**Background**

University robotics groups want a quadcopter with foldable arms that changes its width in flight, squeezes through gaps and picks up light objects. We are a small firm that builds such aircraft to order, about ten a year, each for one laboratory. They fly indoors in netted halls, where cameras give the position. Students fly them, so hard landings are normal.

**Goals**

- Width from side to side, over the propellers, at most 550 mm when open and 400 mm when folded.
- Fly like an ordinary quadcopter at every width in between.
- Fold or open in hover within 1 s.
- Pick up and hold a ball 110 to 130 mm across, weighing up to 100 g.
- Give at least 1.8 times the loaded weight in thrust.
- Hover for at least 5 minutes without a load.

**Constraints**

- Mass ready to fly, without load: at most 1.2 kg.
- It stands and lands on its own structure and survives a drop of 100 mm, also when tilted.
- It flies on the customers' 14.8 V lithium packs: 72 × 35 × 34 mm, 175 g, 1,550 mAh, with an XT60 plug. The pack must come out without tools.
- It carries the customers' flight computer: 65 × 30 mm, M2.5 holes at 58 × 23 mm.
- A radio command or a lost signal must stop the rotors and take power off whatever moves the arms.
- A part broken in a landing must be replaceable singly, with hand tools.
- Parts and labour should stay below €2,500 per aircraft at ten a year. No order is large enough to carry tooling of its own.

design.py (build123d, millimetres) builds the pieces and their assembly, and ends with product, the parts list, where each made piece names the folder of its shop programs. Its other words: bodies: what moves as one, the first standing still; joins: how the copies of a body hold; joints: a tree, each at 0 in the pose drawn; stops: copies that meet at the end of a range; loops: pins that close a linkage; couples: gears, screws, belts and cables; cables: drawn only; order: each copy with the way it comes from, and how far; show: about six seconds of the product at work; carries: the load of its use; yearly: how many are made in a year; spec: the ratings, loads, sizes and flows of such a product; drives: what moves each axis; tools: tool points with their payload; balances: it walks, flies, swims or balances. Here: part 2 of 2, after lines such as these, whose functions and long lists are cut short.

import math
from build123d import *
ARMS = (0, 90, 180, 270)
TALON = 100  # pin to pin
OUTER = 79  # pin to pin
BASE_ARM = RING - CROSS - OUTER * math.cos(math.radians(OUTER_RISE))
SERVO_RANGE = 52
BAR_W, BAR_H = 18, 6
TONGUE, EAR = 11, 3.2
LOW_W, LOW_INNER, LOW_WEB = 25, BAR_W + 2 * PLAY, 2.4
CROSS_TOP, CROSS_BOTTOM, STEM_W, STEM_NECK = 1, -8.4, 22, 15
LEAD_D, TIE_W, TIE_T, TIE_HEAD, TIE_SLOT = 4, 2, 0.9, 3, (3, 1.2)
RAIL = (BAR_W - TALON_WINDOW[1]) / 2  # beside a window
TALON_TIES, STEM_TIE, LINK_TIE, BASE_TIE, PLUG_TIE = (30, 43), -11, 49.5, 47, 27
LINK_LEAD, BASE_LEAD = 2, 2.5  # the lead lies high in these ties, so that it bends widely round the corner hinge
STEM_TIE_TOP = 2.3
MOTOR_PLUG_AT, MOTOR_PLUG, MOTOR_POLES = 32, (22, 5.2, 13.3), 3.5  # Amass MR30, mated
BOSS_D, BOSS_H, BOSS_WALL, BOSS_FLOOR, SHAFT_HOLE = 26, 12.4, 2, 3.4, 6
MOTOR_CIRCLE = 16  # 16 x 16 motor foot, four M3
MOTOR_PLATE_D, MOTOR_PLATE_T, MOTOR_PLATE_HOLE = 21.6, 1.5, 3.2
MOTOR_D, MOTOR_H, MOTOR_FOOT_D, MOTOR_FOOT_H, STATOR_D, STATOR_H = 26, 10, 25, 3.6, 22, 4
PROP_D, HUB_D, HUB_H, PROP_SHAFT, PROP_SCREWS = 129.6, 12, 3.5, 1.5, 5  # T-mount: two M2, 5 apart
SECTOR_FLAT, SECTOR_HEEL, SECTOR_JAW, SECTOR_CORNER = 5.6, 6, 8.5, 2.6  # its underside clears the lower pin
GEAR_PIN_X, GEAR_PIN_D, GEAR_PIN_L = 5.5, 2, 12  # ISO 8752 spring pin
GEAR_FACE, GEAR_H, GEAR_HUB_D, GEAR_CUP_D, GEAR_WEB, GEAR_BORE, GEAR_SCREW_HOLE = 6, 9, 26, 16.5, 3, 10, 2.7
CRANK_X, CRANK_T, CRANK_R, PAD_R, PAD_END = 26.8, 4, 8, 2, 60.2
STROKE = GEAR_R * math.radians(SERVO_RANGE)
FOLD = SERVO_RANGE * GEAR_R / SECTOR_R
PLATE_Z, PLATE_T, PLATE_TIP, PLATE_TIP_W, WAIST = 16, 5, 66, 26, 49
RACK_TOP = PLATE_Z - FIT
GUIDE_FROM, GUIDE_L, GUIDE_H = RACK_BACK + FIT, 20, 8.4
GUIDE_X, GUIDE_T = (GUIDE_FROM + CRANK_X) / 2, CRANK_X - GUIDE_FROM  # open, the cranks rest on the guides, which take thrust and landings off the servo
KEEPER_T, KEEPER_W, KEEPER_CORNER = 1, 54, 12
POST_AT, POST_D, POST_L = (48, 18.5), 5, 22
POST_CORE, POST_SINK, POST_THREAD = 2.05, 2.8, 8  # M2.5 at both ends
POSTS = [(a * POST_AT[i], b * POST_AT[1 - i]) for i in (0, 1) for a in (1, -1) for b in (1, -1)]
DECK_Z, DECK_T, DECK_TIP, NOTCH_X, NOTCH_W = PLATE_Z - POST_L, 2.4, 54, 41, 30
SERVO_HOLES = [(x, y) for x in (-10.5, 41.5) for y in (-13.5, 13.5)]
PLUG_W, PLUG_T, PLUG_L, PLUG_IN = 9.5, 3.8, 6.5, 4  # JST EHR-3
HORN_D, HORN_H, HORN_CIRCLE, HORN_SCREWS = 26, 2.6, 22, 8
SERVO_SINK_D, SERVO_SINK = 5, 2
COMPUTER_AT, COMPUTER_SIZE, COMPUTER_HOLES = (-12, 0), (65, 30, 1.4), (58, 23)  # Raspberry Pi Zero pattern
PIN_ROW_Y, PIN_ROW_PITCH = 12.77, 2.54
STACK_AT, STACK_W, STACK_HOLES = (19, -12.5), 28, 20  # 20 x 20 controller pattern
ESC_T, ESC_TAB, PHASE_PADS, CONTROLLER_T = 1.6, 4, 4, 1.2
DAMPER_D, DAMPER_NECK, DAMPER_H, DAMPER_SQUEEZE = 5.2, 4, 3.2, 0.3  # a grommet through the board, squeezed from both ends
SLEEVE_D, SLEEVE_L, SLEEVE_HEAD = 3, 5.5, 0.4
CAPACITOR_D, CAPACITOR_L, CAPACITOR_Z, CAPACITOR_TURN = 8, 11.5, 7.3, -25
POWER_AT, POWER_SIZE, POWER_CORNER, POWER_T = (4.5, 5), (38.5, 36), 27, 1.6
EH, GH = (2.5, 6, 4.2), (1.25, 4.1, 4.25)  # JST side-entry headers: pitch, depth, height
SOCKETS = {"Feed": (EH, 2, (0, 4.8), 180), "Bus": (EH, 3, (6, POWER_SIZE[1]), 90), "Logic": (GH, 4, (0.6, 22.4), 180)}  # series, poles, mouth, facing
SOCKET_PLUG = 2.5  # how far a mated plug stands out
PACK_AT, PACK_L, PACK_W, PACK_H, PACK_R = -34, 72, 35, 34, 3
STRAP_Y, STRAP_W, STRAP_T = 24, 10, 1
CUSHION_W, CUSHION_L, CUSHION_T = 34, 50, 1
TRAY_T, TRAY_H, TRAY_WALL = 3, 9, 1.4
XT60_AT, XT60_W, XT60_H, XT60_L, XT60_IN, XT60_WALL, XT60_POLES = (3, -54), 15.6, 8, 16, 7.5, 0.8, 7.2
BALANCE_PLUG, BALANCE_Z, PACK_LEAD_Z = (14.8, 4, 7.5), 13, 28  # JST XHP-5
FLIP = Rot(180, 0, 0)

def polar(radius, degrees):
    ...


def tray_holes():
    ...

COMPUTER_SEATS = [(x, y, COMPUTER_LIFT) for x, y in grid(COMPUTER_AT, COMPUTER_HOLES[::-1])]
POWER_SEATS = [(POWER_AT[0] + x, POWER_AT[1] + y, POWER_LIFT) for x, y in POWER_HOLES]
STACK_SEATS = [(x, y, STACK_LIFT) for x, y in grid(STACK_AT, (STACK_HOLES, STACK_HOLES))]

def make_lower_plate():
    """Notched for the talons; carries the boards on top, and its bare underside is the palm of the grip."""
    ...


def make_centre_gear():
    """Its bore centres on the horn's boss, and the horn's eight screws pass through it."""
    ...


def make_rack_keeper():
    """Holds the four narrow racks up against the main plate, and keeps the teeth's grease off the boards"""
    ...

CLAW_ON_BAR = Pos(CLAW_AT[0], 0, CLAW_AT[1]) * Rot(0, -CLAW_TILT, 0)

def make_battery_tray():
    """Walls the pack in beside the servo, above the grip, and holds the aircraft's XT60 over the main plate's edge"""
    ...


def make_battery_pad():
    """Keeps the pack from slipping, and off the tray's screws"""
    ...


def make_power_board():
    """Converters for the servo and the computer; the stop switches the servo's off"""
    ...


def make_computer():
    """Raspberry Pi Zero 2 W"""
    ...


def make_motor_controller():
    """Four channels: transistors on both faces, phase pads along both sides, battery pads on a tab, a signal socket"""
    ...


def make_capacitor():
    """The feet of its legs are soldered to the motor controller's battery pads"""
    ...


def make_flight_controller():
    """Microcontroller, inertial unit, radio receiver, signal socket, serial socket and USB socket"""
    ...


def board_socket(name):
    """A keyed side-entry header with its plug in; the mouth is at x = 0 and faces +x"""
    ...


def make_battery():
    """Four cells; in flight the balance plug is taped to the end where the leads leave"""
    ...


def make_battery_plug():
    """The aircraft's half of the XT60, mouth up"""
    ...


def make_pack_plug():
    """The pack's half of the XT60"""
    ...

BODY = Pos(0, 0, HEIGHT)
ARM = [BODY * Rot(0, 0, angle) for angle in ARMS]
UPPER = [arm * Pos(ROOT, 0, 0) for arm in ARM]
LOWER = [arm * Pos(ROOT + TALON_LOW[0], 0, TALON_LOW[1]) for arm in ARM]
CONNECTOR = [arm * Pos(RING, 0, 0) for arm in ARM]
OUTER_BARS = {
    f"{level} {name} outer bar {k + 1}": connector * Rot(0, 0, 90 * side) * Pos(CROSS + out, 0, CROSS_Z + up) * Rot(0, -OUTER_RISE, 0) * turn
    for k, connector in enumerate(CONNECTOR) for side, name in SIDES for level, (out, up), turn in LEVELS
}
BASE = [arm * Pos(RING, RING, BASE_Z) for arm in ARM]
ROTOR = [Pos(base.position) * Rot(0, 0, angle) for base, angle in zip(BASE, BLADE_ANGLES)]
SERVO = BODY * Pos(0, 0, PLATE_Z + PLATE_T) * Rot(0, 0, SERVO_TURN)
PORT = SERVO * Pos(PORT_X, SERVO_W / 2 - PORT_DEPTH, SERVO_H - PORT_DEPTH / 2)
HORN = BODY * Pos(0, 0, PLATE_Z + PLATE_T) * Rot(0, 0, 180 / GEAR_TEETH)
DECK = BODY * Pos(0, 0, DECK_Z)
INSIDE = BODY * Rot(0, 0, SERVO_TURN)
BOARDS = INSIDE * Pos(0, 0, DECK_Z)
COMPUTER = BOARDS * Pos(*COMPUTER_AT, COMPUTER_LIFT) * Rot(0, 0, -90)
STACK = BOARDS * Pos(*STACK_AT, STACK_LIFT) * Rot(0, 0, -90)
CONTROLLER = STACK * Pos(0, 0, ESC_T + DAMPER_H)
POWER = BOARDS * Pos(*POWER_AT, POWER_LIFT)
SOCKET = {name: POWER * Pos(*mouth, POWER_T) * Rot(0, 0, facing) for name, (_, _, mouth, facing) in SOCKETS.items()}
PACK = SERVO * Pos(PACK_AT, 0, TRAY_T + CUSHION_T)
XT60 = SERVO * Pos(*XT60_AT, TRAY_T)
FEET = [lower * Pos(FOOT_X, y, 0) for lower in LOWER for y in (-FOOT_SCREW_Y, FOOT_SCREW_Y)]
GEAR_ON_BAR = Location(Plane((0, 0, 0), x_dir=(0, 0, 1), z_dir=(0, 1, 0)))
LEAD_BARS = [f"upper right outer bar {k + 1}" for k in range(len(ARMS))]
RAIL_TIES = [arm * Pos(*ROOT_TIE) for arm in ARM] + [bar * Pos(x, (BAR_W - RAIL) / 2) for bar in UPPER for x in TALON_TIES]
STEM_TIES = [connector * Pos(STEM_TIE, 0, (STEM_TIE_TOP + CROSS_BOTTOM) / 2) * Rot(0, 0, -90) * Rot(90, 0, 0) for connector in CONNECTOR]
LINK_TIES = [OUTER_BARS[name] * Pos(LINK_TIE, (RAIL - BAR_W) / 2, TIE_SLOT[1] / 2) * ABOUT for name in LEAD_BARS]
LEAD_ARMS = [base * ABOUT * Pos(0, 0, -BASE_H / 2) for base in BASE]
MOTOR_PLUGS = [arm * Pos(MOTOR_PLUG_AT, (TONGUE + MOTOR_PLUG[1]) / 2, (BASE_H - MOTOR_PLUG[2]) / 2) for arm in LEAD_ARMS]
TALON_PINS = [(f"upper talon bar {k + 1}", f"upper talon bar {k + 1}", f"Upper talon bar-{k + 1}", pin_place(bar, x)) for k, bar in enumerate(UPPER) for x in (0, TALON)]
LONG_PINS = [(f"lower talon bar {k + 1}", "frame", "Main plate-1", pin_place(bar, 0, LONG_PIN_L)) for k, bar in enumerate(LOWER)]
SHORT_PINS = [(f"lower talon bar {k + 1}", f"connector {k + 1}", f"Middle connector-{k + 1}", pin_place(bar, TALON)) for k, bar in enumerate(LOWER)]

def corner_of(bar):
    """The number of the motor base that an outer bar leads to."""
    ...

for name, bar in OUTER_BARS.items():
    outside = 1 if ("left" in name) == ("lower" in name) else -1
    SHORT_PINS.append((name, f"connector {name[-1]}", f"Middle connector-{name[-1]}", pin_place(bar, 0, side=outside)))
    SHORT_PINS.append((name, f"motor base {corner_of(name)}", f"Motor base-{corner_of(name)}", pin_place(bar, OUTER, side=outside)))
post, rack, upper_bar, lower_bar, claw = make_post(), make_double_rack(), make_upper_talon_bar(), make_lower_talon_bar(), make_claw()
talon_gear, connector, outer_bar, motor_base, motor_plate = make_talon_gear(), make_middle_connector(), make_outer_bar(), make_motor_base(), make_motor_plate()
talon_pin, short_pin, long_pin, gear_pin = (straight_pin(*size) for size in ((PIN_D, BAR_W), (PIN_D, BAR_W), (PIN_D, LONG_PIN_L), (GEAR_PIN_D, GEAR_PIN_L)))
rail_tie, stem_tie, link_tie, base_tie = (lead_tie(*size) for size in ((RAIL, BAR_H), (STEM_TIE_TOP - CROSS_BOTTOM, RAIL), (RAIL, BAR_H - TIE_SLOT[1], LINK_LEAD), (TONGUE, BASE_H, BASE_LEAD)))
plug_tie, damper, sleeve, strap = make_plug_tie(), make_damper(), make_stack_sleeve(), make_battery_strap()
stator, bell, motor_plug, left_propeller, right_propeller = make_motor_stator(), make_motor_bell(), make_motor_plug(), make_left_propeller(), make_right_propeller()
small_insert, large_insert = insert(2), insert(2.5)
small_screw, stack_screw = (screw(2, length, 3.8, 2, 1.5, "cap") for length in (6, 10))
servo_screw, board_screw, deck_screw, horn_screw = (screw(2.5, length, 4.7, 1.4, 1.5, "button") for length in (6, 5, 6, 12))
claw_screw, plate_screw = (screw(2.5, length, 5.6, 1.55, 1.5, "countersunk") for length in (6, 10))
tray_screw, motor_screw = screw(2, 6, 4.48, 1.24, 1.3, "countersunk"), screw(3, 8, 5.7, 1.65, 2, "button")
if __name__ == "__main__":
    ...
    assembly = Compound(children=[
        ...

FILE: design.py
        *[SERVO * Pos(x, y, SERVO_SINK - PLATE_T) * FLIP * servo_screw for x, y in SERVO_HOLES],  # Servo screw
        HORN * Pos(0, 0, -HORN_H - GEAR_H) * make_centre_gear(),  # Centre gear-1
        *[HORN * Pos(*polar(HORN_CIRCLE / 2, k * 360 / HORN_SCREWS), -HORN_H - GEAR_H) * FLIP * horn_screw for k in range(HORN_SCREWS)],  # Horn screw
        *[arm * Pos(0, 0, RACK_TOP) * rack for arm in ARM],  # Double rack
        BODY * Pos(0, 0, PLATE_Z - GUIDE_H - KEEPER_T) * make_rack_keeper(),  # Rack keeper-1
        *[arm * Pos(GUIDE_X, 0, PLATE_Z - GUIDE_H) * FLIP * small_insert for arm in ARM],  # Small insert
        *[arm * Pos(GUIDE_X, 0, PLATE_Z - GUIDE_H - KEEPER_T) * FLIP * small_screw for arm in ARM],  # Keeper screw
        *[place * upper_bar for place in UPPER],  # Upper talon bar
        *[place * GEAR_ON_BAR * talon_gear for place in UPPER],  # Talon gear
        *[place * Pos(GEAR_PIN_X, 0, -SECTOR_FLAT) * gear_pin for place in UPPER],  # Gear pin
        *[place * lower_bar for place in LOWER],  # Lower talon bar
        *[place * CLAW_ON_BAR * claw for place in LOWER],  # Claw
        *[foot * Pos(0, 0, BAR_H / 2 - LOW_WEB) * large_insert for foot in FEET],  # Large insert
        *[foot * Pos(0, 0, BAR_H / 2) * claw_screw for foot in FEET],  # Claw screw
        *[place * connector for place in CONNECTOR],  # Middle connector
        *[place * outer_bar for place in OUTER_BARS.values()],  # Outer bar
        *[place * motor_base for place in BASE],  # Motor base
        *[place * talon_pin for *_, place in TALON_PINS],  # Talon pin
        *[place * long_pin for *_, place in LONG_PINS],  # Long pin
        *[place * short_pin for *_, place in SHORT_PINS],  # Short pin
        *[place * stator for place in BASE],  # Motor stator
        *[place * Pos(0, 0, -BOSS_FLOOR - MOTOR_PLATE_T) * motor_plate for place in BASE],  # Motor plate
        *[place * Pos(*polar(MOTOR_CIRCLE / 2, angle + 45), -BOSS_FLOOR - MOTOR_PLATE_T) * FLIP * motor_screw for place in BASE for angle in ARMS],  # Motor screw
        *[place * bell for place in ROTOR],  # Motor bell
        *[place * motor_plug for place in MOTOR_PLUGS],  # Motor plug
        *[place * Pos(0, 0, MOTOR_H) * left_propeller for place in ROTOR[0::2]],  # Left propeller
        *[place * Pos(0, 0, MOTOR_H) * right_propeller for place in ROTOR[1::2]],  # Right propeller
        *[place * Pos(side * PROP_SCREWS / 2, 0, MOTOR_H + HUB_H) * small_screw for place in ROTOR for side in (-1, 1)],  # Propeller screw
        *[place * rail_tie for place in RAIL_TIES],  # Rail tie
        *[place * stem_tie for place in STEM_TIES],  # Stem tie
        *[place * link_tie for place in LINK_TIES],  # Link tie
        *[arm * Pos(BASE_TIE, 0) * base_tie for arm in LEAD_ARMS],  # Base tie
        *[arm * Pos(PLUG_TIE, 0) * plug_tie for arm in LEAD_ARMS],  # Plug tie
        *[DECK * Pos(x, y) * post for x, y in POSTS],  # Post
        *[BODY * Pos(x, y, PLATE_Z + PLATE_T) * plate_screw for x, y in POSTS],  # Plate screw
        DECK * make_lower_plate(),  # Lower plate-1
        *[DECK * Pos(x, y, -DECK_T) * FLIP * deck_screw for x, y in POSTS],  # Deck screw
        *[BOARDS * Pos(seat) * large_insert for seat in COMPUTER_SEATS + POWER_SEATS],  # Large insert
        *[BOARDS * Pos(seat) * small_insert for seat in STACK_SEATS],  # Small insert
        COMPUTER * make_computer(),  # Computer-1
        POWER * make_power_board(),  # Power board-1
        SOCKET["Feed"] * board_socket("Feed"),  # Feed socket-1
        SOCKET["Bus"] * board_socket("Bus"),  # Bus socket-1
        SOCKET["Logic"] * board_socket("Logic"),  # Logic socket-1
        *[BOARDS * Pos(x, y, z + thick) * board_screw for seats, thick in ((COMPUTER_SEATS, COMPUTER_SIZE[2]), (POWER_SEATS, POWER_T)) for x, y, z in seats],  # Board screw
        STACK * make_motor_controller(),  # Motor controller-1
        STACK * Pos((STACK_W + ESC_TAB) / 2, 0, ESC_T) * Rot(0, 0, CAPACITOR_TURN) * make_capacitor(),  # Capacitor-1
        *[BOARDS * Pos(x, y, z + ESC_T) * damper for x, y, z in STACK_SEATS],  # Damper
        *[BOARDS * Pos(x, y, z + ESC_T) * sleeve for x, y, z in STACK_SEATS],  # Stack sleeve
        CONTROLLER * make_flight_controller(),  # Flight controller-1
        *[BOARDS * Pos(x, y, z + ESC_T + SLEEVE_L + SLEEVE_HEAD) * stack_screw for x, y, z in STACK_SEATS],  # Stack screw
        *[SERVO * Pos(x, y) * small_insert for x, y in tray_holes()],  # Small insert
        SERVO * make_battery_tray(),  # Battery tray-1
        *[SERVO * Pos(x, y, TRAY_T) * tray_screw for x, y in tray_holes()],  # Tray screw
        PACK * Pos(0, 0, -CUSHION_T) * make_battery_pad(),  # Battery pad-1
        PACK * make_battery(),  # Battery-1
        *[SERVO * Pos(PACK_AT, y) * strap for y in (-STRAP_Y, STRAP_Y)],  # Battery strap
        XT60 * make_battery_plug(),  # Battery plug-1
        XT60 * Pos(0, 0, XT60_L) * make_pack_plug(),  # Pack plug-1
    ])


def copies(piece, first, last=None):
    return [f"{piece}-{n}" for n in range(first, (last or first) + 1)]


def point(place, x=0, y=0, z=0):
    return [round(v, 4) for v in (place * Pos(x, y, z)).position]


def way(place, x=0, y=0, z=0):
    return [round(v, 4) for v in ((place * Pos(x, y, z)).position - place.position).normalized()]


def printed(folder, colour, material="ASA"):
    return {"folder": folder, "material": material, "finish": f"{colour} plastic"}


def tie(colour):
    return {"bought": "cable tie 2 x 100", "finish": f"{colour} plastic", "material": "PA6", "flexible": True}


def tapped(d, pitch, starts, depth):
    return [{"male": False, "d": d, "pitch": pitch, "from": [x, y, z], "to": [x, y, z + depth]} for x, y, z in starts]


SERVO_NAME = "Dynamixel XM540-W270-T servo 12 V 4.4 A, 272.5:1, with 12-bit encoder"
MOTOR_NAME = "brushless outrunner motor 2204 1750 kV 14.8 V 12 A"
PIECES = {
    "Main plate": {"folder": "main_plate", "material": "PETG", "finish": "clear grey plastic"},
    "Lower plate": printed("lower_plate", "#45463f"),
    "Post": {"folder": "post", "material": "aluminium 6061-T6", "finish": "aluminium", "threads": tapped(2.5, 0.45, [(0, 0, 0), (0, 0, POST_L - POST_THREAD)], POST_THREAD)},
    "Centre gear": {"folder": "centre_gear", "material": "aluminium 6061-T6", "finish": "aluminium"},
    "Double rack": {"folder": "double_rack", "material": "aluminium 7075-T6", "finish": "aluminium"},
    "Rack keeper": {"folder": "rack_keeper", "material": "acetal (POM)", "finish": "black plastic"},
    "Upper talon bar": {"folder": "upper_talon_bar", "material": "aluminium 7075-T6", "finish": "aluminium"},
    "Talon gear": {"folder": "talon_gear", "material": "aluminium 6061-T6", "finish": "dark grey anodised aluminium"},
    "Lower talon bar": printed("lower_talon_bar", "#5f5f59", "PETG"),
    "Claw": printed("claw", "#585856", "PETG"),
    "Middle connector": printed("middle_connector", "#61615c"),
    "Outer bar": printed("outer_bar", "#cfcdc3", "PETG"),
    "Motor base": printed("motor_base", "#66675f"),
    "Motor plate": {"folder": "motor_plate", "material": "aluminium 5052-H32", "finish": "aluminium"},
    "Battery tray": printed("battery_tray", "#66675f"),
    "Power board": {"folder": "power_board", "material": "FR4", "finish": "black plastic"},
    "Battery pad": {"folder": "battery_pad", "material": "rubber EPDM", "finish": "black rubber"},
    "Servo case": {"bought": SERVO_NAME, "finish": "#403f3b plastic", "grams": 156, "threads": tapped(2.5, 0.45, [(x, y, 0) for x, y in SERVO_HOLES], 4)},
    "Servo horn": {"bought": SERVO_NAME, "finish": "#403f3b paint", "material": "aluminium", "grams": 9, "threads": tapped(2.5, 0.45, [(*polar(HORN_CIRCLE / 2, k * 360 / HORN_SCREWS), -HORN_H) for k in range(HORN_SCREWS)], HORN_H + 1)},
    "Servo plug": {"bought": "JST EHR-3 plug 3 A", "finish": "white plastic", "grams": 0.3},
    "Motor stator": {"bought": MOTOR_NAME, "finish": "#9a9b88 paint", "material": "aluminium", "grams": 16, "threads": tapped(3, 0.5, [(*polar(MOTOR_CIRCLE / 2, angle + 45), 0) for angle in ARMS], MOTOR_FOOT_H)},
    "Motor bell": {"bought": MOTOR_NAME, "finish": "#34362c paint", "material": "aluminium", "grams": 9, "threads": tapped(2, 0.4, [(side * PROP_SCREWS / 2, 0, MOTOR_H) for side in (-1, 1)], -3.3)},
    "Motor plug": {"bought": "Amass MR30 three-pole plug and socket 15 A", "finish": "black plastic", "material": "PA6", "grams": 2.6},
    "Left propeller": {"bought": "three-blade propeller 5.1 x 2.5 inch CCW, T-mount", "finish": "#555553 plastic", "material": "PC", "grams": 3.5},
    "Right propeller": {"bought": "three-blade propeller 5.1 x 2.5 inch CW, T-mount", "finish": "#555553 plastic", "material": "PC", "grams": 3.5},
    "Computer": {"bought": "Raspberry Pi Zero 2 W computer 5 V 3 W", "finish": "#2b362d plastic", "grams": 11},
    "Motor controller": {"bought": "4-in-1 ESC motor controller 20 x 20, 14.8 V 4 x 35 A, with current sensor and low-voltage cut-off", "finish": "black plastic", "grams": 9},
    "Flight controller": {"bought": "flight controller 20 x 20 with STM32F405, IMU and 2.4 GHz receiver, 14.8 V 1 W", "finish": "black plastic", "grams": 6},
    "Capacitor": {"bought": "polymer capacitor 470 uF 25 V, 8 x 11.5", "finish": "aluminium", "grams": 1},
    "Damper": {"bought": "silicone stack grommet 3 x 4 x 6.1", "finish": "black rubber", "material": "silicone", "grams": 0.1},
    "Stack sleeve": {"bought": "headed compression limiter for M2, 3 x 5.5", "finish": "aluminium", "material": "aluminium"},
    "Feed socket": {"bought": "JST S2B-EH header with EHR-2 plug 3 A", "finish": "white plastic", "grams": 0.4},
    "Bus socket": {"bought": "JST S3B-EH header with EHR-3 plug 3 A", "finish": "white plastic", "grams": 0.5},
    "Logic socket": {"bought": "JST SM04B-GHS header with GHR-04V plug 1 A", "finish": "white plastic", "grams": 0.3},
    "Battery": {"bought": "LiPo flight battery pack 4S 14.8 V 1550 mAh 75 C with JST-XH balance lead", "finish": "#2f302c plastic", "grams": 175},
    "Battery plug": {"bought": "XT60 plug 60 A", "finish": "black plastic", "material": "PA6", "grams": 4},
    "Pack plug": {"bought": "XT60 socket 60 A", "finish": "black plastic", "material": "PA6", "grams": 3},
    "Battery strap": {"bought": "hook-and-loop battery strap 10 x 200", "finish": "black fabric", "material": "fabric", "grams": 2, "flexible": True},
    "Rail tie": tie("grey"),
    "Stem tie": tie("black"),
    "Link tie": tie("white"),
    "Base tie": tie("black"),
    "Plug tie": tie("black"),
    "Talon pin": {"bought": "ISO2338 3x18", "finish": "stainless steel"},
    "Long pin": {"bought": "ISO2338 3x26", "finish": "stainless steel"},
    "Short pin": {"bought": "DIN 1475 centre-grooved pin 3 x 18, aluminium AlCuMgPb", "finish": "aluminium", "material": "aluminium"},
    "Gear pin": {"bought": "ISO 8752 spring pin 2 x 12", "finish": "stainless steel", "material": "stainless steel"},
    "Small insert": {"bought": "INSERT M2x3"},
    "Large insert": {"bought": "INSERT M2.5x3"},
    "Horn screw": {"bought": "ISO7380 M2.5x12 with nylon patch"},
    "Keeper screw": {"bought": "ISO4762 M2x6 with nylon patch"},
    "Propeller screw": {"bought": "ISO4762 M2x6 with nylon patch", "finish": "blackened steel"},
    "Stack screw": {"bought": "ISO4762 M2x10 with nylon patch"},
    "Servo screw": {"bought": "ISO7380 M2.5x6 with nylon patch"},
    "Board screw": {"bought": "ISO7380 M2.5x5 with nylon patch"},
    "Deck screw": {"bought": "ISO7380 M2.5x6 anodised aluminium with nylon patch", "finish": "aluminium", "material": "aluminium 7075-T6"},
    "Motor screw": {"bought": "ISO7380 M3x8 with nylon patch"},
    "Tray screw": {"bought": "ISO10642 M2x6 with nylon patch"},
    "Claw screw": {"bought": "ISO10642 M2.5x6 with nylon patch"},
    "Plate screw": {"bought": "ISO10642 M2.5x10 anodised aluminium with nylon patch", "finish": "aluminium", "material": "aluminium 7075-T6"},
}

BODIES = {"frame": [], "centre gear": ["Servo horn-1", "Centre gear-1", *copies("Horn screw", 1, HORN_SCREWS)]}
JOINTS = [{"name": "fold", "type": "hinge", "on": "frame", "moves": "centre gear", "at": point(HORN), "axis": [0, 0, 1], "range": [0, SERVO_RANGE], "lifted": True}]
# The fold starts in hover at 1.3 N m and the grip is set to 1.7 N m (0.7 A): both lie within the servo's rated torque, a fifth of its stall. The teeth are greased.
SERVO_RATED, SERVO_STALL = 2.12, 10.6
DRIVES = [{"joint": "fold", "by": ["Servo case-1", "Servo horn-1"], "rated": SERVO_RATED, "peak": SERVO_STALL, "speed": 180}]
LOOPS, COUPLES, STOPS = [], [], []


def hinge(name, on, moves, place, x=0):
    JOINTS.append({"name": name, "type": "hinge", "on": on, "moves": moves, "at": point(place, x), "axis": way(place, y=1)})


def loop(first, second, place, x=0):
    LOOPS.append({"between": [first, second], "at": point(place, x), "axis": way(place, y=1)})


for n, name in enumerate(OUTER_BARS, 1):
    BODIES[name] = copies("Outer bar", n)
for k, n in enumerate(range(1, len(ARMS) + 1)):
    slider, upper, lower, middle = f"rack {n}", f"upper talon bar {n}", f"lower talon bar {n}", f"connector {n}"
    BODIES[slider] = copies("Double rack", n)
    BODIES[upper] = [f"Upper talon bar-{n}", f"Talon gear-{n}", f"Gear pin-{n}", *copies("Rail tie", 2 * n + 3, 2 * n + 4)]
    BODIES[lower] = [f"Lower talon bar-{n}", f"Claw-{n}", *copies("Claw screw", 2 * n - 1, 2 * n), *copies("Large insert", 2 * n - 1, 2 * n)]
    BODIES[middle] = [f"Middle connector-{n}", f"Stem tie-{n}"]
    BODIES[LEAD_BARS[k]].append(f"Link tie-{n}")
    BODIES[f"motor base {n}"] = [f"{piece}-{n}" for piece in ("Motor base", "Motor stator", "Motor plate", "Motor plug", "Base tie", "Plug tie")] + copies("Motor screw", 4 * n - 3, 4 * n)
    BODIES[f"rotor {n}"] = [f"Motor bell-{n}", f"{'Right' if k % 2 else 'Left'} propeller-{k // 2 + 1}", *copies("Propeller screw", 2 * n - 1, 2 * n)]
    JOINTS.append({"name": f"rack slide {n}", "type": "slide", "on": "frame", "moves": slider, "at": point(ARM[k], CRANK_X, 0, RACK_TOP), "axis": way(ARM[k], 1), "range": [0, STROKE]})
    STOPS.append({"joint": f"rack slide {n}", "at": 0, "between": [f"Double rack-{n}", "Main plate-1"]})
    hinge(f"talon {n}", "frame", upper, UPPER[k])
    hinge(f"lower root {n}", "frame", lower, LOWER[k])
    hinge(f"talon tip {n}", upper, middle, UPPER[k], TALON)
    loop(lower, middle, LOWER[k], TALON)
    COUPLES.append({"follows": f"rack slide {n}", "drive": "fold", "ratio": STROKE / SERVO_RANGE, "between": [f"Double rack-{n}", "Centre gear-1"]})
    COUPLES.append({"follows": f"talon {n}", "drive": f"rack slide {n}", "ratio": FOLD / STROKE, "between": [f"Talon gear-{n}", f"Double rack-{n}"]})
    for name, bar in OUTER_BARS.items():
        if name.endswith(str(n)):
            corner = f"motor base {corner_of(name)}"
            hinge(name.replace("outer bar", "ring hinge"), middle, name, bar)
            if name.startswith("upper left"):
                hinge(f"corner hinge {n}", name, corner, bar, OUTER)
            else:
                loop(name, corner, bar, OUTER)
    JOINTS.append({"name": f"propeller {n}", "type": "hinge", "on": f"motor base {n}", "moves": f"rotor {n}", "at": point(ROTOR[k]), "axis": [0, 0, -1 if k % 2 else 1]})
    DRIVES.append({"joint": f"propeller {n}", "by": [f"Motor stator-{n}", f"Motor bell-{n}"], "rated": 0.04, "peak": 0.057, "speed": 138000})

PINS = [(name, *pin) for piece, pins in (("Talon pin", TALON_PINS), ("Long pin", LONG_PINS), ("Short pin", SHORT_PINS)) for name, pin in zip(copies(piece, 1, len(pins)), pins)]
# The plugs are pushed in by hand and held by their contacts; the straps close by hook and loop
JOINS = [["Servo plug-1", "Servo case-1", "press"], ["Pack plug-1", "Battery plug-1", "press"]]
JOINS += [[name, "Battery tray-1", "glue"] for name in ("Battery pad-1", "Battery plug-1")]
JOINS += [[name, held, "tie"] for name in copies("Battery strap", 1, 2) for held in ("Battery-1", "Battery tray-1")]
JOINS += [[f"{name} socket-1", "Power board-1", "solder"] for name in SOCKETS] + [["Capacitor-1", "Motor controller-1", "solder"]]
for name, _, body, holder, _ in PINS:
    BODIES[body].append(name)
    JOINS.append([name, holder, "press"])
for k, n in enumerate(range(1, len(ARMS) + 1)):
    JOINS += [[f"Gear pin-{n}", f"{piece}-{n}", "press"] for piece in ("Talon gear", "Upper talon bar")]
    JOINS += [[name, f"Upper talon bar-{n}", "tie"] for name in copies("Rail tie", 2 * n + 3, 2 * n + 4)]
    JOINS += [[f"Rail tie-{n}", "Main plate-1", "tie"], [f"Stem tie-{n}", f"Middle connector-{n}", "tie"], [f"Link tie-{n}", BODIES[LEAD_BARS[k]][0], "tie"]]
    JOINS += [[f"Base tie-{n}", f"Motor base-{n}", "tie"], [f"Plug tie-{n}", f"Motor base-{n}", "tie"], [f"Plug tie-{n}", f"Motor plug-{n}", "tie"]]
# The inserts are melted in and hold by their knurls
JOINS += [[name, "Main plate-1", "press"] for name in copies("Small insert", 1, 4) + copies("Small insert", 9, 13)]
JOINS += [[name, "Lower plate-1", "press"] for name in copies("Small insert", 5, 8) + copies("Large insert", 9, 14)]
JOINS += [[f"Large insert-{n + 1}", f"Claw-{n // 2 + 1}", "press"] for n in range(len(FEET))]

ABOVE, BELOW = [0, 0, 1], [0, 0, -1]


def put(names, side, travel):
    return {"put": names, "from": side, "travel": travel}


def pin_step(bar, end):
    """Presses in the pin at a bar's inner (0) or outer (1) end."""
    name, *_, place = [pin for pin in PINS if pin[1] == bar][end]
    return put([name], way(place, z=1), 30)


ORDER = [
    {"put": ["Main plate-1"]},
    put(copies("Small insert", 1, 4), BELOW, 10),
    put(copies("Small insert", 9, 13), ABOVE, 10),
    put(["Servo case-1", "Servo horn-1"], ABOVE, 20),
    put(copies("Servo screw", 1, 4), BELOW, 30),
    put(["Centre gear-1"], BELOW, 30),
    put(copies("Horn screw", 1, HORN_SCREWS), BELOW, 30),
    *[put([name], BELOW, 35) for name in copies("Double rack", 1, 4)],
    put(["Rack keeper-1"], BELOW, 25),
    put(copies("Keeper screw", 1, 4), BELOW, 25),
]
for k, n in enumerate(range(1, len(ARMS) + 1)):
    ORDER += [
        {"group": f"geared bar {n}", "steps": [{"put": [f"Talon gear-{n}"]}, put([f"Upper talon bar-{n}"], way(ARM[k], 1), 20), put([f"Gear pin-{n}"], BELOW, 15)]},
        put([f"@geared bar {n}"], BELOW, 30),
        pin_step(f"upper talon bar {n}", 0),
        {"group": f"claw bar {n}", "steps": [{"put": [f"Claw-{n}"]}, put(copies("Large insert", 2 * n - 1, 2 * n), ABOVE, 10), put([f"Lower talon bar-{n}"], ABOVE, 15), put(copies("Claw screw", 2 * n - 1, 2 * n), ABOVE, 10)]},
        put([f"@claw bar {n}"], BELOW, 20),
        pin_step(f"lower talon bar {n}", 0),
        put([f"Middle connector-{n}"], way(ARM[k], 1), 20),
        pin_step(f"upper talon bar {n}", 1),
        pin_step(f"lower talon bar {n}", 1),
    ]
# Each corner is built on the bench, in a nest that holds its bars at their open angle, and is lowered onto two connectors.
for n in range(1, len(ARMS) + 1):
    bars = [name for name in OUTER_BARS if corner_of(name) == n]
    steps = [{"put": [f"Motor base-{n}"]}, put([f"Motor stator-{n}", f"Motor bell-{n}"], ABOVE, 15), put([f"Motor plate-{n}"], BELOW, 15), put(copies("Motor screw", 4 * n - 3, 4 * n), BELOW, 20)]
    for name in bars:
        steps += [put(BODIES[name][:1], way(OUTER_BARS[name], -1), 20), pin_step(name, 1)]
    ORDER += [{"group": f"corner {n}", "steps": steps}, put([f"@corner {n}"], ABOVE, 25), *(pin_step(name, 0) for name in bars)]
ORDER += [
    put(copies("Post", 1, len(POSTS)), BELOW, 35),
    put(copies("Plate screw", 1, len(POSTS)), ABOVE, 15),
    {"group": "power board", "steps": [{"put": ["Power board-1"]}, put([f"{name} socket-1" for name in SOCKETS], ABOVE, 10)]},
    {"group": "motor controller", "steps": [{"put": ["Motor controller-1"]}, put(["Capacitor-1"], ABOVE, 10)]},
    {"group": "flight controller", "steps": [{"put": ["Flight controller-1"]}, put(copies("Damper", 1, 4), BELOW, 10), put(copies("Stack sleeve", 1, 4), ABOVE, 10)]},
    {"group": "deck", "steps": [
        {"put": ["Lower plate-1"]},
        put(copies("Large insert", 9, 14) + copies("Small insert", 5, 8), ABOVE, 10),
        *(put([name], ABOVE, 15) for name in ("Computer-1", "@power board", "@motor controller", "@flight controller")),
        put(copies("Board screw", 1, 6) + copies("Stack screw", 1, 4), ABOVE, 15),
    ]},
    put(["@deck"], BELOW, 40),
    put(copies("Deck screw", 1, len(POSTS)), BELOW, 15),
    *[put([f"Motor plug-{k + 1}"], way(place, y=1), 10) for k, place in enumerate(MOTOR_PLUGS)],
    *[{"put": copies(f"{name} tie", 1, count), "in_place": "tied"} for name, count in (("Rail", len(RAIL_TIES)), ("Stem", 4), ("Link", 4), ("Base", 4), ("Plug", 4))],
    put(["Servo plug-1"], way(SERVO, y=1), 12),
    put(["Battery tray-1"], ABOVE, 50),
    put(copies("Tray screw", 1, 5), ABOVE, 15),
    put(["Battery pad-1", "Battery plug-1"], ABOVE, 15),
    put(copies("Left propeller", 1, 2) + copies("Right propeller", 1, 2), ABOVE, 10),
    put(copies("Propeller screw", 1, 8), ABOVE, 12),
    put(["Battery-1"], ABOVE, 45),
    {"put": copies("Battery strap", 1, 2), "in_place": "threaded"},
    put(["Pack plug-1"], ABOVE, 12),
]


def along(body, place, *stations):
    """Points of a cable, each with its direction, in the coordinates of a place."""
    return [[body, point(place, *at), way(place, *heading)] for at, heading in stations]


AHEAD = (1, 0, 0)


def tied(body, tie, width, forward=1, up=0):
    """The lead where a tie holds it to the side of a bar."""
    return along(body, tie, ((0, (width + LEAD_D) / 2, up), (forward, 0, 0)))


def controller_lead(k):
    """From the motor controller's phase pads, tie by tie along talon, connector and outer link, to the motor's plug."""
    n, corner, talon, pad = k + 1, corner_of(LEAD_BARS[k]), f"upper talon bar {k + 1}", ESC_T + 1.2
    start = (
        along("frame", STACK, ((1, STACK_W / 2 + 0.5, pad + 0.2), (0.7, 0.7, 1))),
        along("frame", STACK, ((-PHASE_PADS - 1, STACK_W / 2 + 0.5, pad), (-1, 0.5, 0.2))) + along("frame", INSIDE, ((34.5, 2.5, 2.2), (-0.3, 1, 0.4)), ((17.4, 27, 3.6), (-0.2, 1, 0))),
        along("frame", STACK, ((-PHASE_PADS, -STACK_W / 2, pad), (0, -1, 0.15))) + along("frame", INSIDE, ((-14, -4, 0.5), (-1, 0.7, 0))),
        along("frame", STACK, ((PHASE_PADS, -STACK_W / 2, pad), (0.6, -1, 0.2))) + along("frame", INSIDE, ((-15.5, -35, 2.5), (-1, -0.9, 0.2))),
    )[k]
    return [
        *start, *tied("frame", RAIL_TIES[k], RAIL),
        *along(talon, UPPER[k], ((8, 14.5, 5), (1, -0.08, -0.1))),
        *tied(talon, RAIL_TIES[2 * n + 2], RAIL), *tied(talon, RAIL_TIES[2 * n + 3], RAIL),
        *along(talon, UPPER[k], ((TALON - 15, 21, 2.5), AHEAD)),
        *along(f"connector {n}", CONNECTOR[k], ((STEM_TIE - 1.5, 7.5, 4.5), (0.4, -1, 0))),
        *tied(f"connector {n}", STEM_TIES[k], STEM_TIE_TOP - CROSS_BOTTOM),
        *tied(LEAD_BARS[k], LINK_TIES[k], RAIL, -1, LINK_LEAD),
        *along(f"motor base {corner}", LEAD_ARMS[corner - 1], ((BASE_ARM - 9, 11, 2), (-1, -0.1, 0.15))),
        *tied(f"motor base {corner}", LEAD_ARMS[corner - 1] * Pos(BASE_TIE, 0), TONGUE, -1, BASE_LEAD),
        *along(f"motor base {corner}", LEAD_ARMS[corner - 1], ((MOTOR_PLUG_AT + MOTOR_PLUG[0] / 2, (TONGUE + LEAD_D) / 2, BASE_LEAD), (-1, 0, 0))),
    ]


def motor_wire(k, pole):
    """One of the motor's own wires, from its plug to its foot."""
    body, foot = f"motor base {k + 1}", polar(MOTOR_FOOT_D / 2, 225 - 11 * pole)
    return along(body, MOTOR_PLUGS[k], ((-MOTOR_PLUG[0] / 2, 0, pole * MOTOR_POLES), (-1, 0, 0))) + along(body, BASE[k], ((*foot, MOTOR_FOOT_H / 2), (1, 0, 0.45)))


def battery_lead(side):
    """From the motor controller's battery pads, round the main plate's edge, up to the XT60."""
    y = side * XT60_POLES / 2
    return along("frame", STACK, ((STACK_W / 2 + ESC_TAB, y, ESC_T / 2), (1, -0.45, -0.2))) + along("frame", XT60, ((y + 3, 2.5, -15.5), (-0.4, -0.35, 1)), ((y, 0, 0), (0, 0, 1)))


def pack_lead(side):
    y = side * XT60_POLES / 2
    return along("frame", PACK, ((8 + y, -PACK_L / 2, PACK_LEAD_Z), (0.7, -1, 1))) + along("frame", XT60, ((y - 9.5, 5, 39.5), (1, -0.6, -0.4)), ((y, 0, 2 * XT60_L - XT60_IN), (0, 0, -1)))

def from_socket(name, pole):
    """Where a wire leaves the plug in one of the power board's sockets; poles count from the plug's left."""
    (pitch, _, height), poles, _, _ = SOCKETS[name]
    return along("frame", SOCKET[name], ((SOCKET_PLUG, pitch * ((poles + 1) / 2 - pole), height / 2), AHEAD))


def to_computer(pin):
    """Into the hole of an even pin of the computer's row."""
    return along("frame", COMPUTER, (((pin / 2 - 10.5) * PIN_ROW_PITCH, PIN_ROW_Y, COMPUTER_SIZE[2]), (0, 0.5, -1)))


def feed_wire(pole):
    """From J1, over two motor leads, to the motor controller's battery pads: plus on top of the tab, minus under it."""
    pad = STACK_W / 2 + 1
    return from_socket("Feed", pole) + (
        along("frame", INSIDE, ((-4, -8, 3), (0.3, -1, 0)), ((3.5, -21.5, 1), (0.4, -1, -0.6))) + along("frame", STACK, ((pad, -5, ESC_T + 0.7), (0, 1, 0))),
        along("frame", INSIDE, ((-6, -0.5, 2.5), (-0.1, -1, 0.2)), ((-2, -16.5, 3.5), (0.6, -1, -0.1))) + along("frame", STACK, ((pad, -8.5, 0), (-0.2, 1, -0.6)), ((pad, XT60_POLES / 2, -0.7), (0, 1, 0))),
    )[pole - 1]


def computer_wire(pole):
    return from_socket("Logic", pole) + along("frame", INSIDE, ((4 * pole - 21.5, 17 + 1.5 * pole, 1.5), (0.5 - pole / 10, -1, 0.9 - pole / 2))) + to_computer(2 + 2 * pole)


def speed_lead():
    """A half circle from the motor controller's socket up to the flight controller's."""
    r = (DAMPER_H + CONTROLLER_T) / 2
    return along("frame", STACK * Pos(-STACK_W / 2, 0, ESC_T + 1.3 + r), *(((-x, 0, z), (z, 0, x)) for x, z in (polar(r, a) for a in range(-90, 91, 45))))


def to_controller(x):
    return along("frame", CONTROLLER, ((x, -STACK_W / 2, CONTROLLER_T + 1.3), (0, 1, -0.1)))


def servo_wire(pole):
    """Round the edge of the main plate and up the servo's side to its plug."""
    aside = EH[0] * (2 - pole)
    return from_socket("Bus", pole) + along("frame", SERVO, ((12 - aside, WAIST + 3.5, -5), (0, 0, 1))) + along("frame", PORT, ((-aside, PLUG_L - PLUG_IN, 0), (0, -1, 0)))


# Supply and signals
# - 14.8 V, 12 A in hover, 47 A at full throttle on a full pack: pack, XT60 in the tray, two 14 AWG leads, motor controller with 470 uF on its pads. Pulling the plug cuts everything.
#   Like all flight packs it has no cut-off of its own, which would drop the aircraft: the flight controller watches its voltage, and it is charged off the aircraft through its balance lead.
# - Motors 1 to 4, 4.4 A of phase current in hover and 11.3 A at full throttle on a full pack: one 35 A channel each, three fine-stranded 20 AWG silicone wires in a braid, in the open air, and a keyed 15 A plug at the motor.
#   They are sensorless and have no brake. Between its ties each lead spans a hinge freely, with a bow of slack at both ends of the talon, and bends on 3.5 diameters or more.
# - Flight controller with inertial unit and receiver: 14.8 V and four speed signals by the flat 8-wire lead.
# - 14.8 V, 2.5 A at most: the motor controller's battery pads to J1 of the power board, whose 3 A fuse suits the plug; a suppressor diode guards both converters.
# - 12 V, 0.7 A in a grip, 1.7 A at the current limit stored in the servo: power board J2 to the servo. A suppressor diode holds the rail under 14.8 V when thrust drives the servo back.
# - 5 V, 0.6 A: power board J3 to pins 4 and 6 of the computer.
# - Computer, pins 8 to 10, to a serial port of the flight controller: speed and fold commands, attitude and fold angle.
# - Flight controller to J3: a second serial port in single-wire mode is the servo's bus, with its encoder and current readings; an output enables the 12 V converter.
# - Stop: the radio's kill switch or a lost signal stops all four channels and drops that output. Unpowered, the talons open by hand. A broken wire does the same.
CABLES = [
    *[{"name": f"controller lead {k + 1}", "d": LEAD_D, "finish": "black rubber", "through": controller_lead(k)} for k in range(len(ARMS))],
    *[{"name": f"motor {k + 1} phase {pole + 2}", "d": 1.7, "finish": "black rubber", "through": motor_wire(k, pole)} for k in range(len(ARMS)) for pole in (-1, 0, 1)],
    *[{"name": f"{name} {pole}", "d": 3.4, "finish": f"{colour} rubber", "through": lead(side)} for name, lead in (("battery", battery_lead), ("pack", pack_lead)) for side, pole, colour in ((-1, "plus", "red"), (1, "minus", "black"))],
    {"name": "balance lead, flat, five wires", "d": 1.3, "finish": "black rubber", "through": along("frame", PACK, ((-PACK_W / 4, -PACK_L / 2, PACK_LEAD_Z + 3), (0, -1, -0.3)), ((-PACK_W / 4, -PACK_L / 2 - 4.5, PACK_LEAD_Z - 3), (0, 0, -1)), ((-PACK_W / 4, -PACK_L / 2 - 2.5, BALANCE_Z + BALANCE_PLUG[2] / 2), (0, 0.5, -1)))},
    *[{"name": f"power board feed {name}", "d": 1.4, "finish": f"{colour} rubber", "through": feed_wire(pole)} for pole, name, colour in ((1, "plus", "red"), (2, "minus", "black"))],
    *[{"name": f"computer {name}", "d": 0.9, "finish": f"{colour} rubber", "through": computer_wire(pole)} for pole, name, colour in ((1, "plus", "red"), (2, "minus", "black"))],
    *[{"name": f"servo {name}", "d": 1.4, "finish": "black rubber", "through": servo_wire(pole)} for pole, name in enumerate(("minus", "plus", "data"), 1)],
    {"name": "speed signals, flat, eight wires", "d": 0.6, "finish": "white rubber", "through": speed_lead()},
    {"name": "serial link, flat, three wires", "d": 0.8, "finish": "white rubber", "through": along("frame", CONTROLLER, ((-1.5, -STACK_W / 2, CONTROLLER_T + 1.3), (0, -1, 0.1))) + along("frame", INSIDE, ((-0.5, -4, 5), (-0.1, 1, 0)), ((-2, 10, 4.5), (0, 1, -0.2))) + to_computer(9)},
    {"name": "servo bus and enable, flat, two wires", "d": 0.8, "finish": "white rubber", "through": from_socket("Logic", 3.5) + along("frame", INSIDE, ((-9, 20, 4.5), (0, -1, 0.2)), ((-7, -6, 5.6), (0.3, -1, 0))) + to_controller(1.5)},
]


def spin(turns):
    return {f"propeller {n}": 360 * turns for n in range(1, len(ARMS) + 1)}


product = {
    "name": "Morphing quadrotor with a folding ring and four talons",
    "yearly": 10,
    "pieces": PIECES,
    "bodies": BODIES,
    "joins": JOINS,
    "joints": JOINTS,
    "loops": LOOPS,
    "couples": COUPLES,
    "stops": STOPS,
    "drives": DRIVES,
    "tools": [{"on": "Claw-1", "at": point(LOWER[0] * CLAW_ON_BAR), "payload_kg": 0.1}],
    "carries": [{"on": copies("Claw", 1, 4), "newtons": 1}],
    "balances": True,  # it flies
    "cables": CABLES,
    "order": ORDER,
    "show": [
        {"move": spin(3), "seconds": 1, "steady": True},
        {"move": {**spin(9), "fold": SERVO_RANGE}, "seconds": 2, "steady": True},
        {"move": spin(12), "seconds": 1, "steady": True},
        {"move": {**spin(18), "fold": 0}, "seconds": 2, "steady": True},
    ],
    "spec": {
        "grams": 895,
        "volts": 14.8,
        "work": [{"drive": "fold", "by": "motor", "out": "talon 1", "travel": 70, "newtons": 1000, "rated": 1000 * SERVO_RATED}],
        "loads": [{"joint": "fold", "newton_metres": SERVO_STALL}, *[{"on": name, "newtons": 6, "way": ABOVE} for name in copies("Motor stator", 1, 4)]],
    },
}
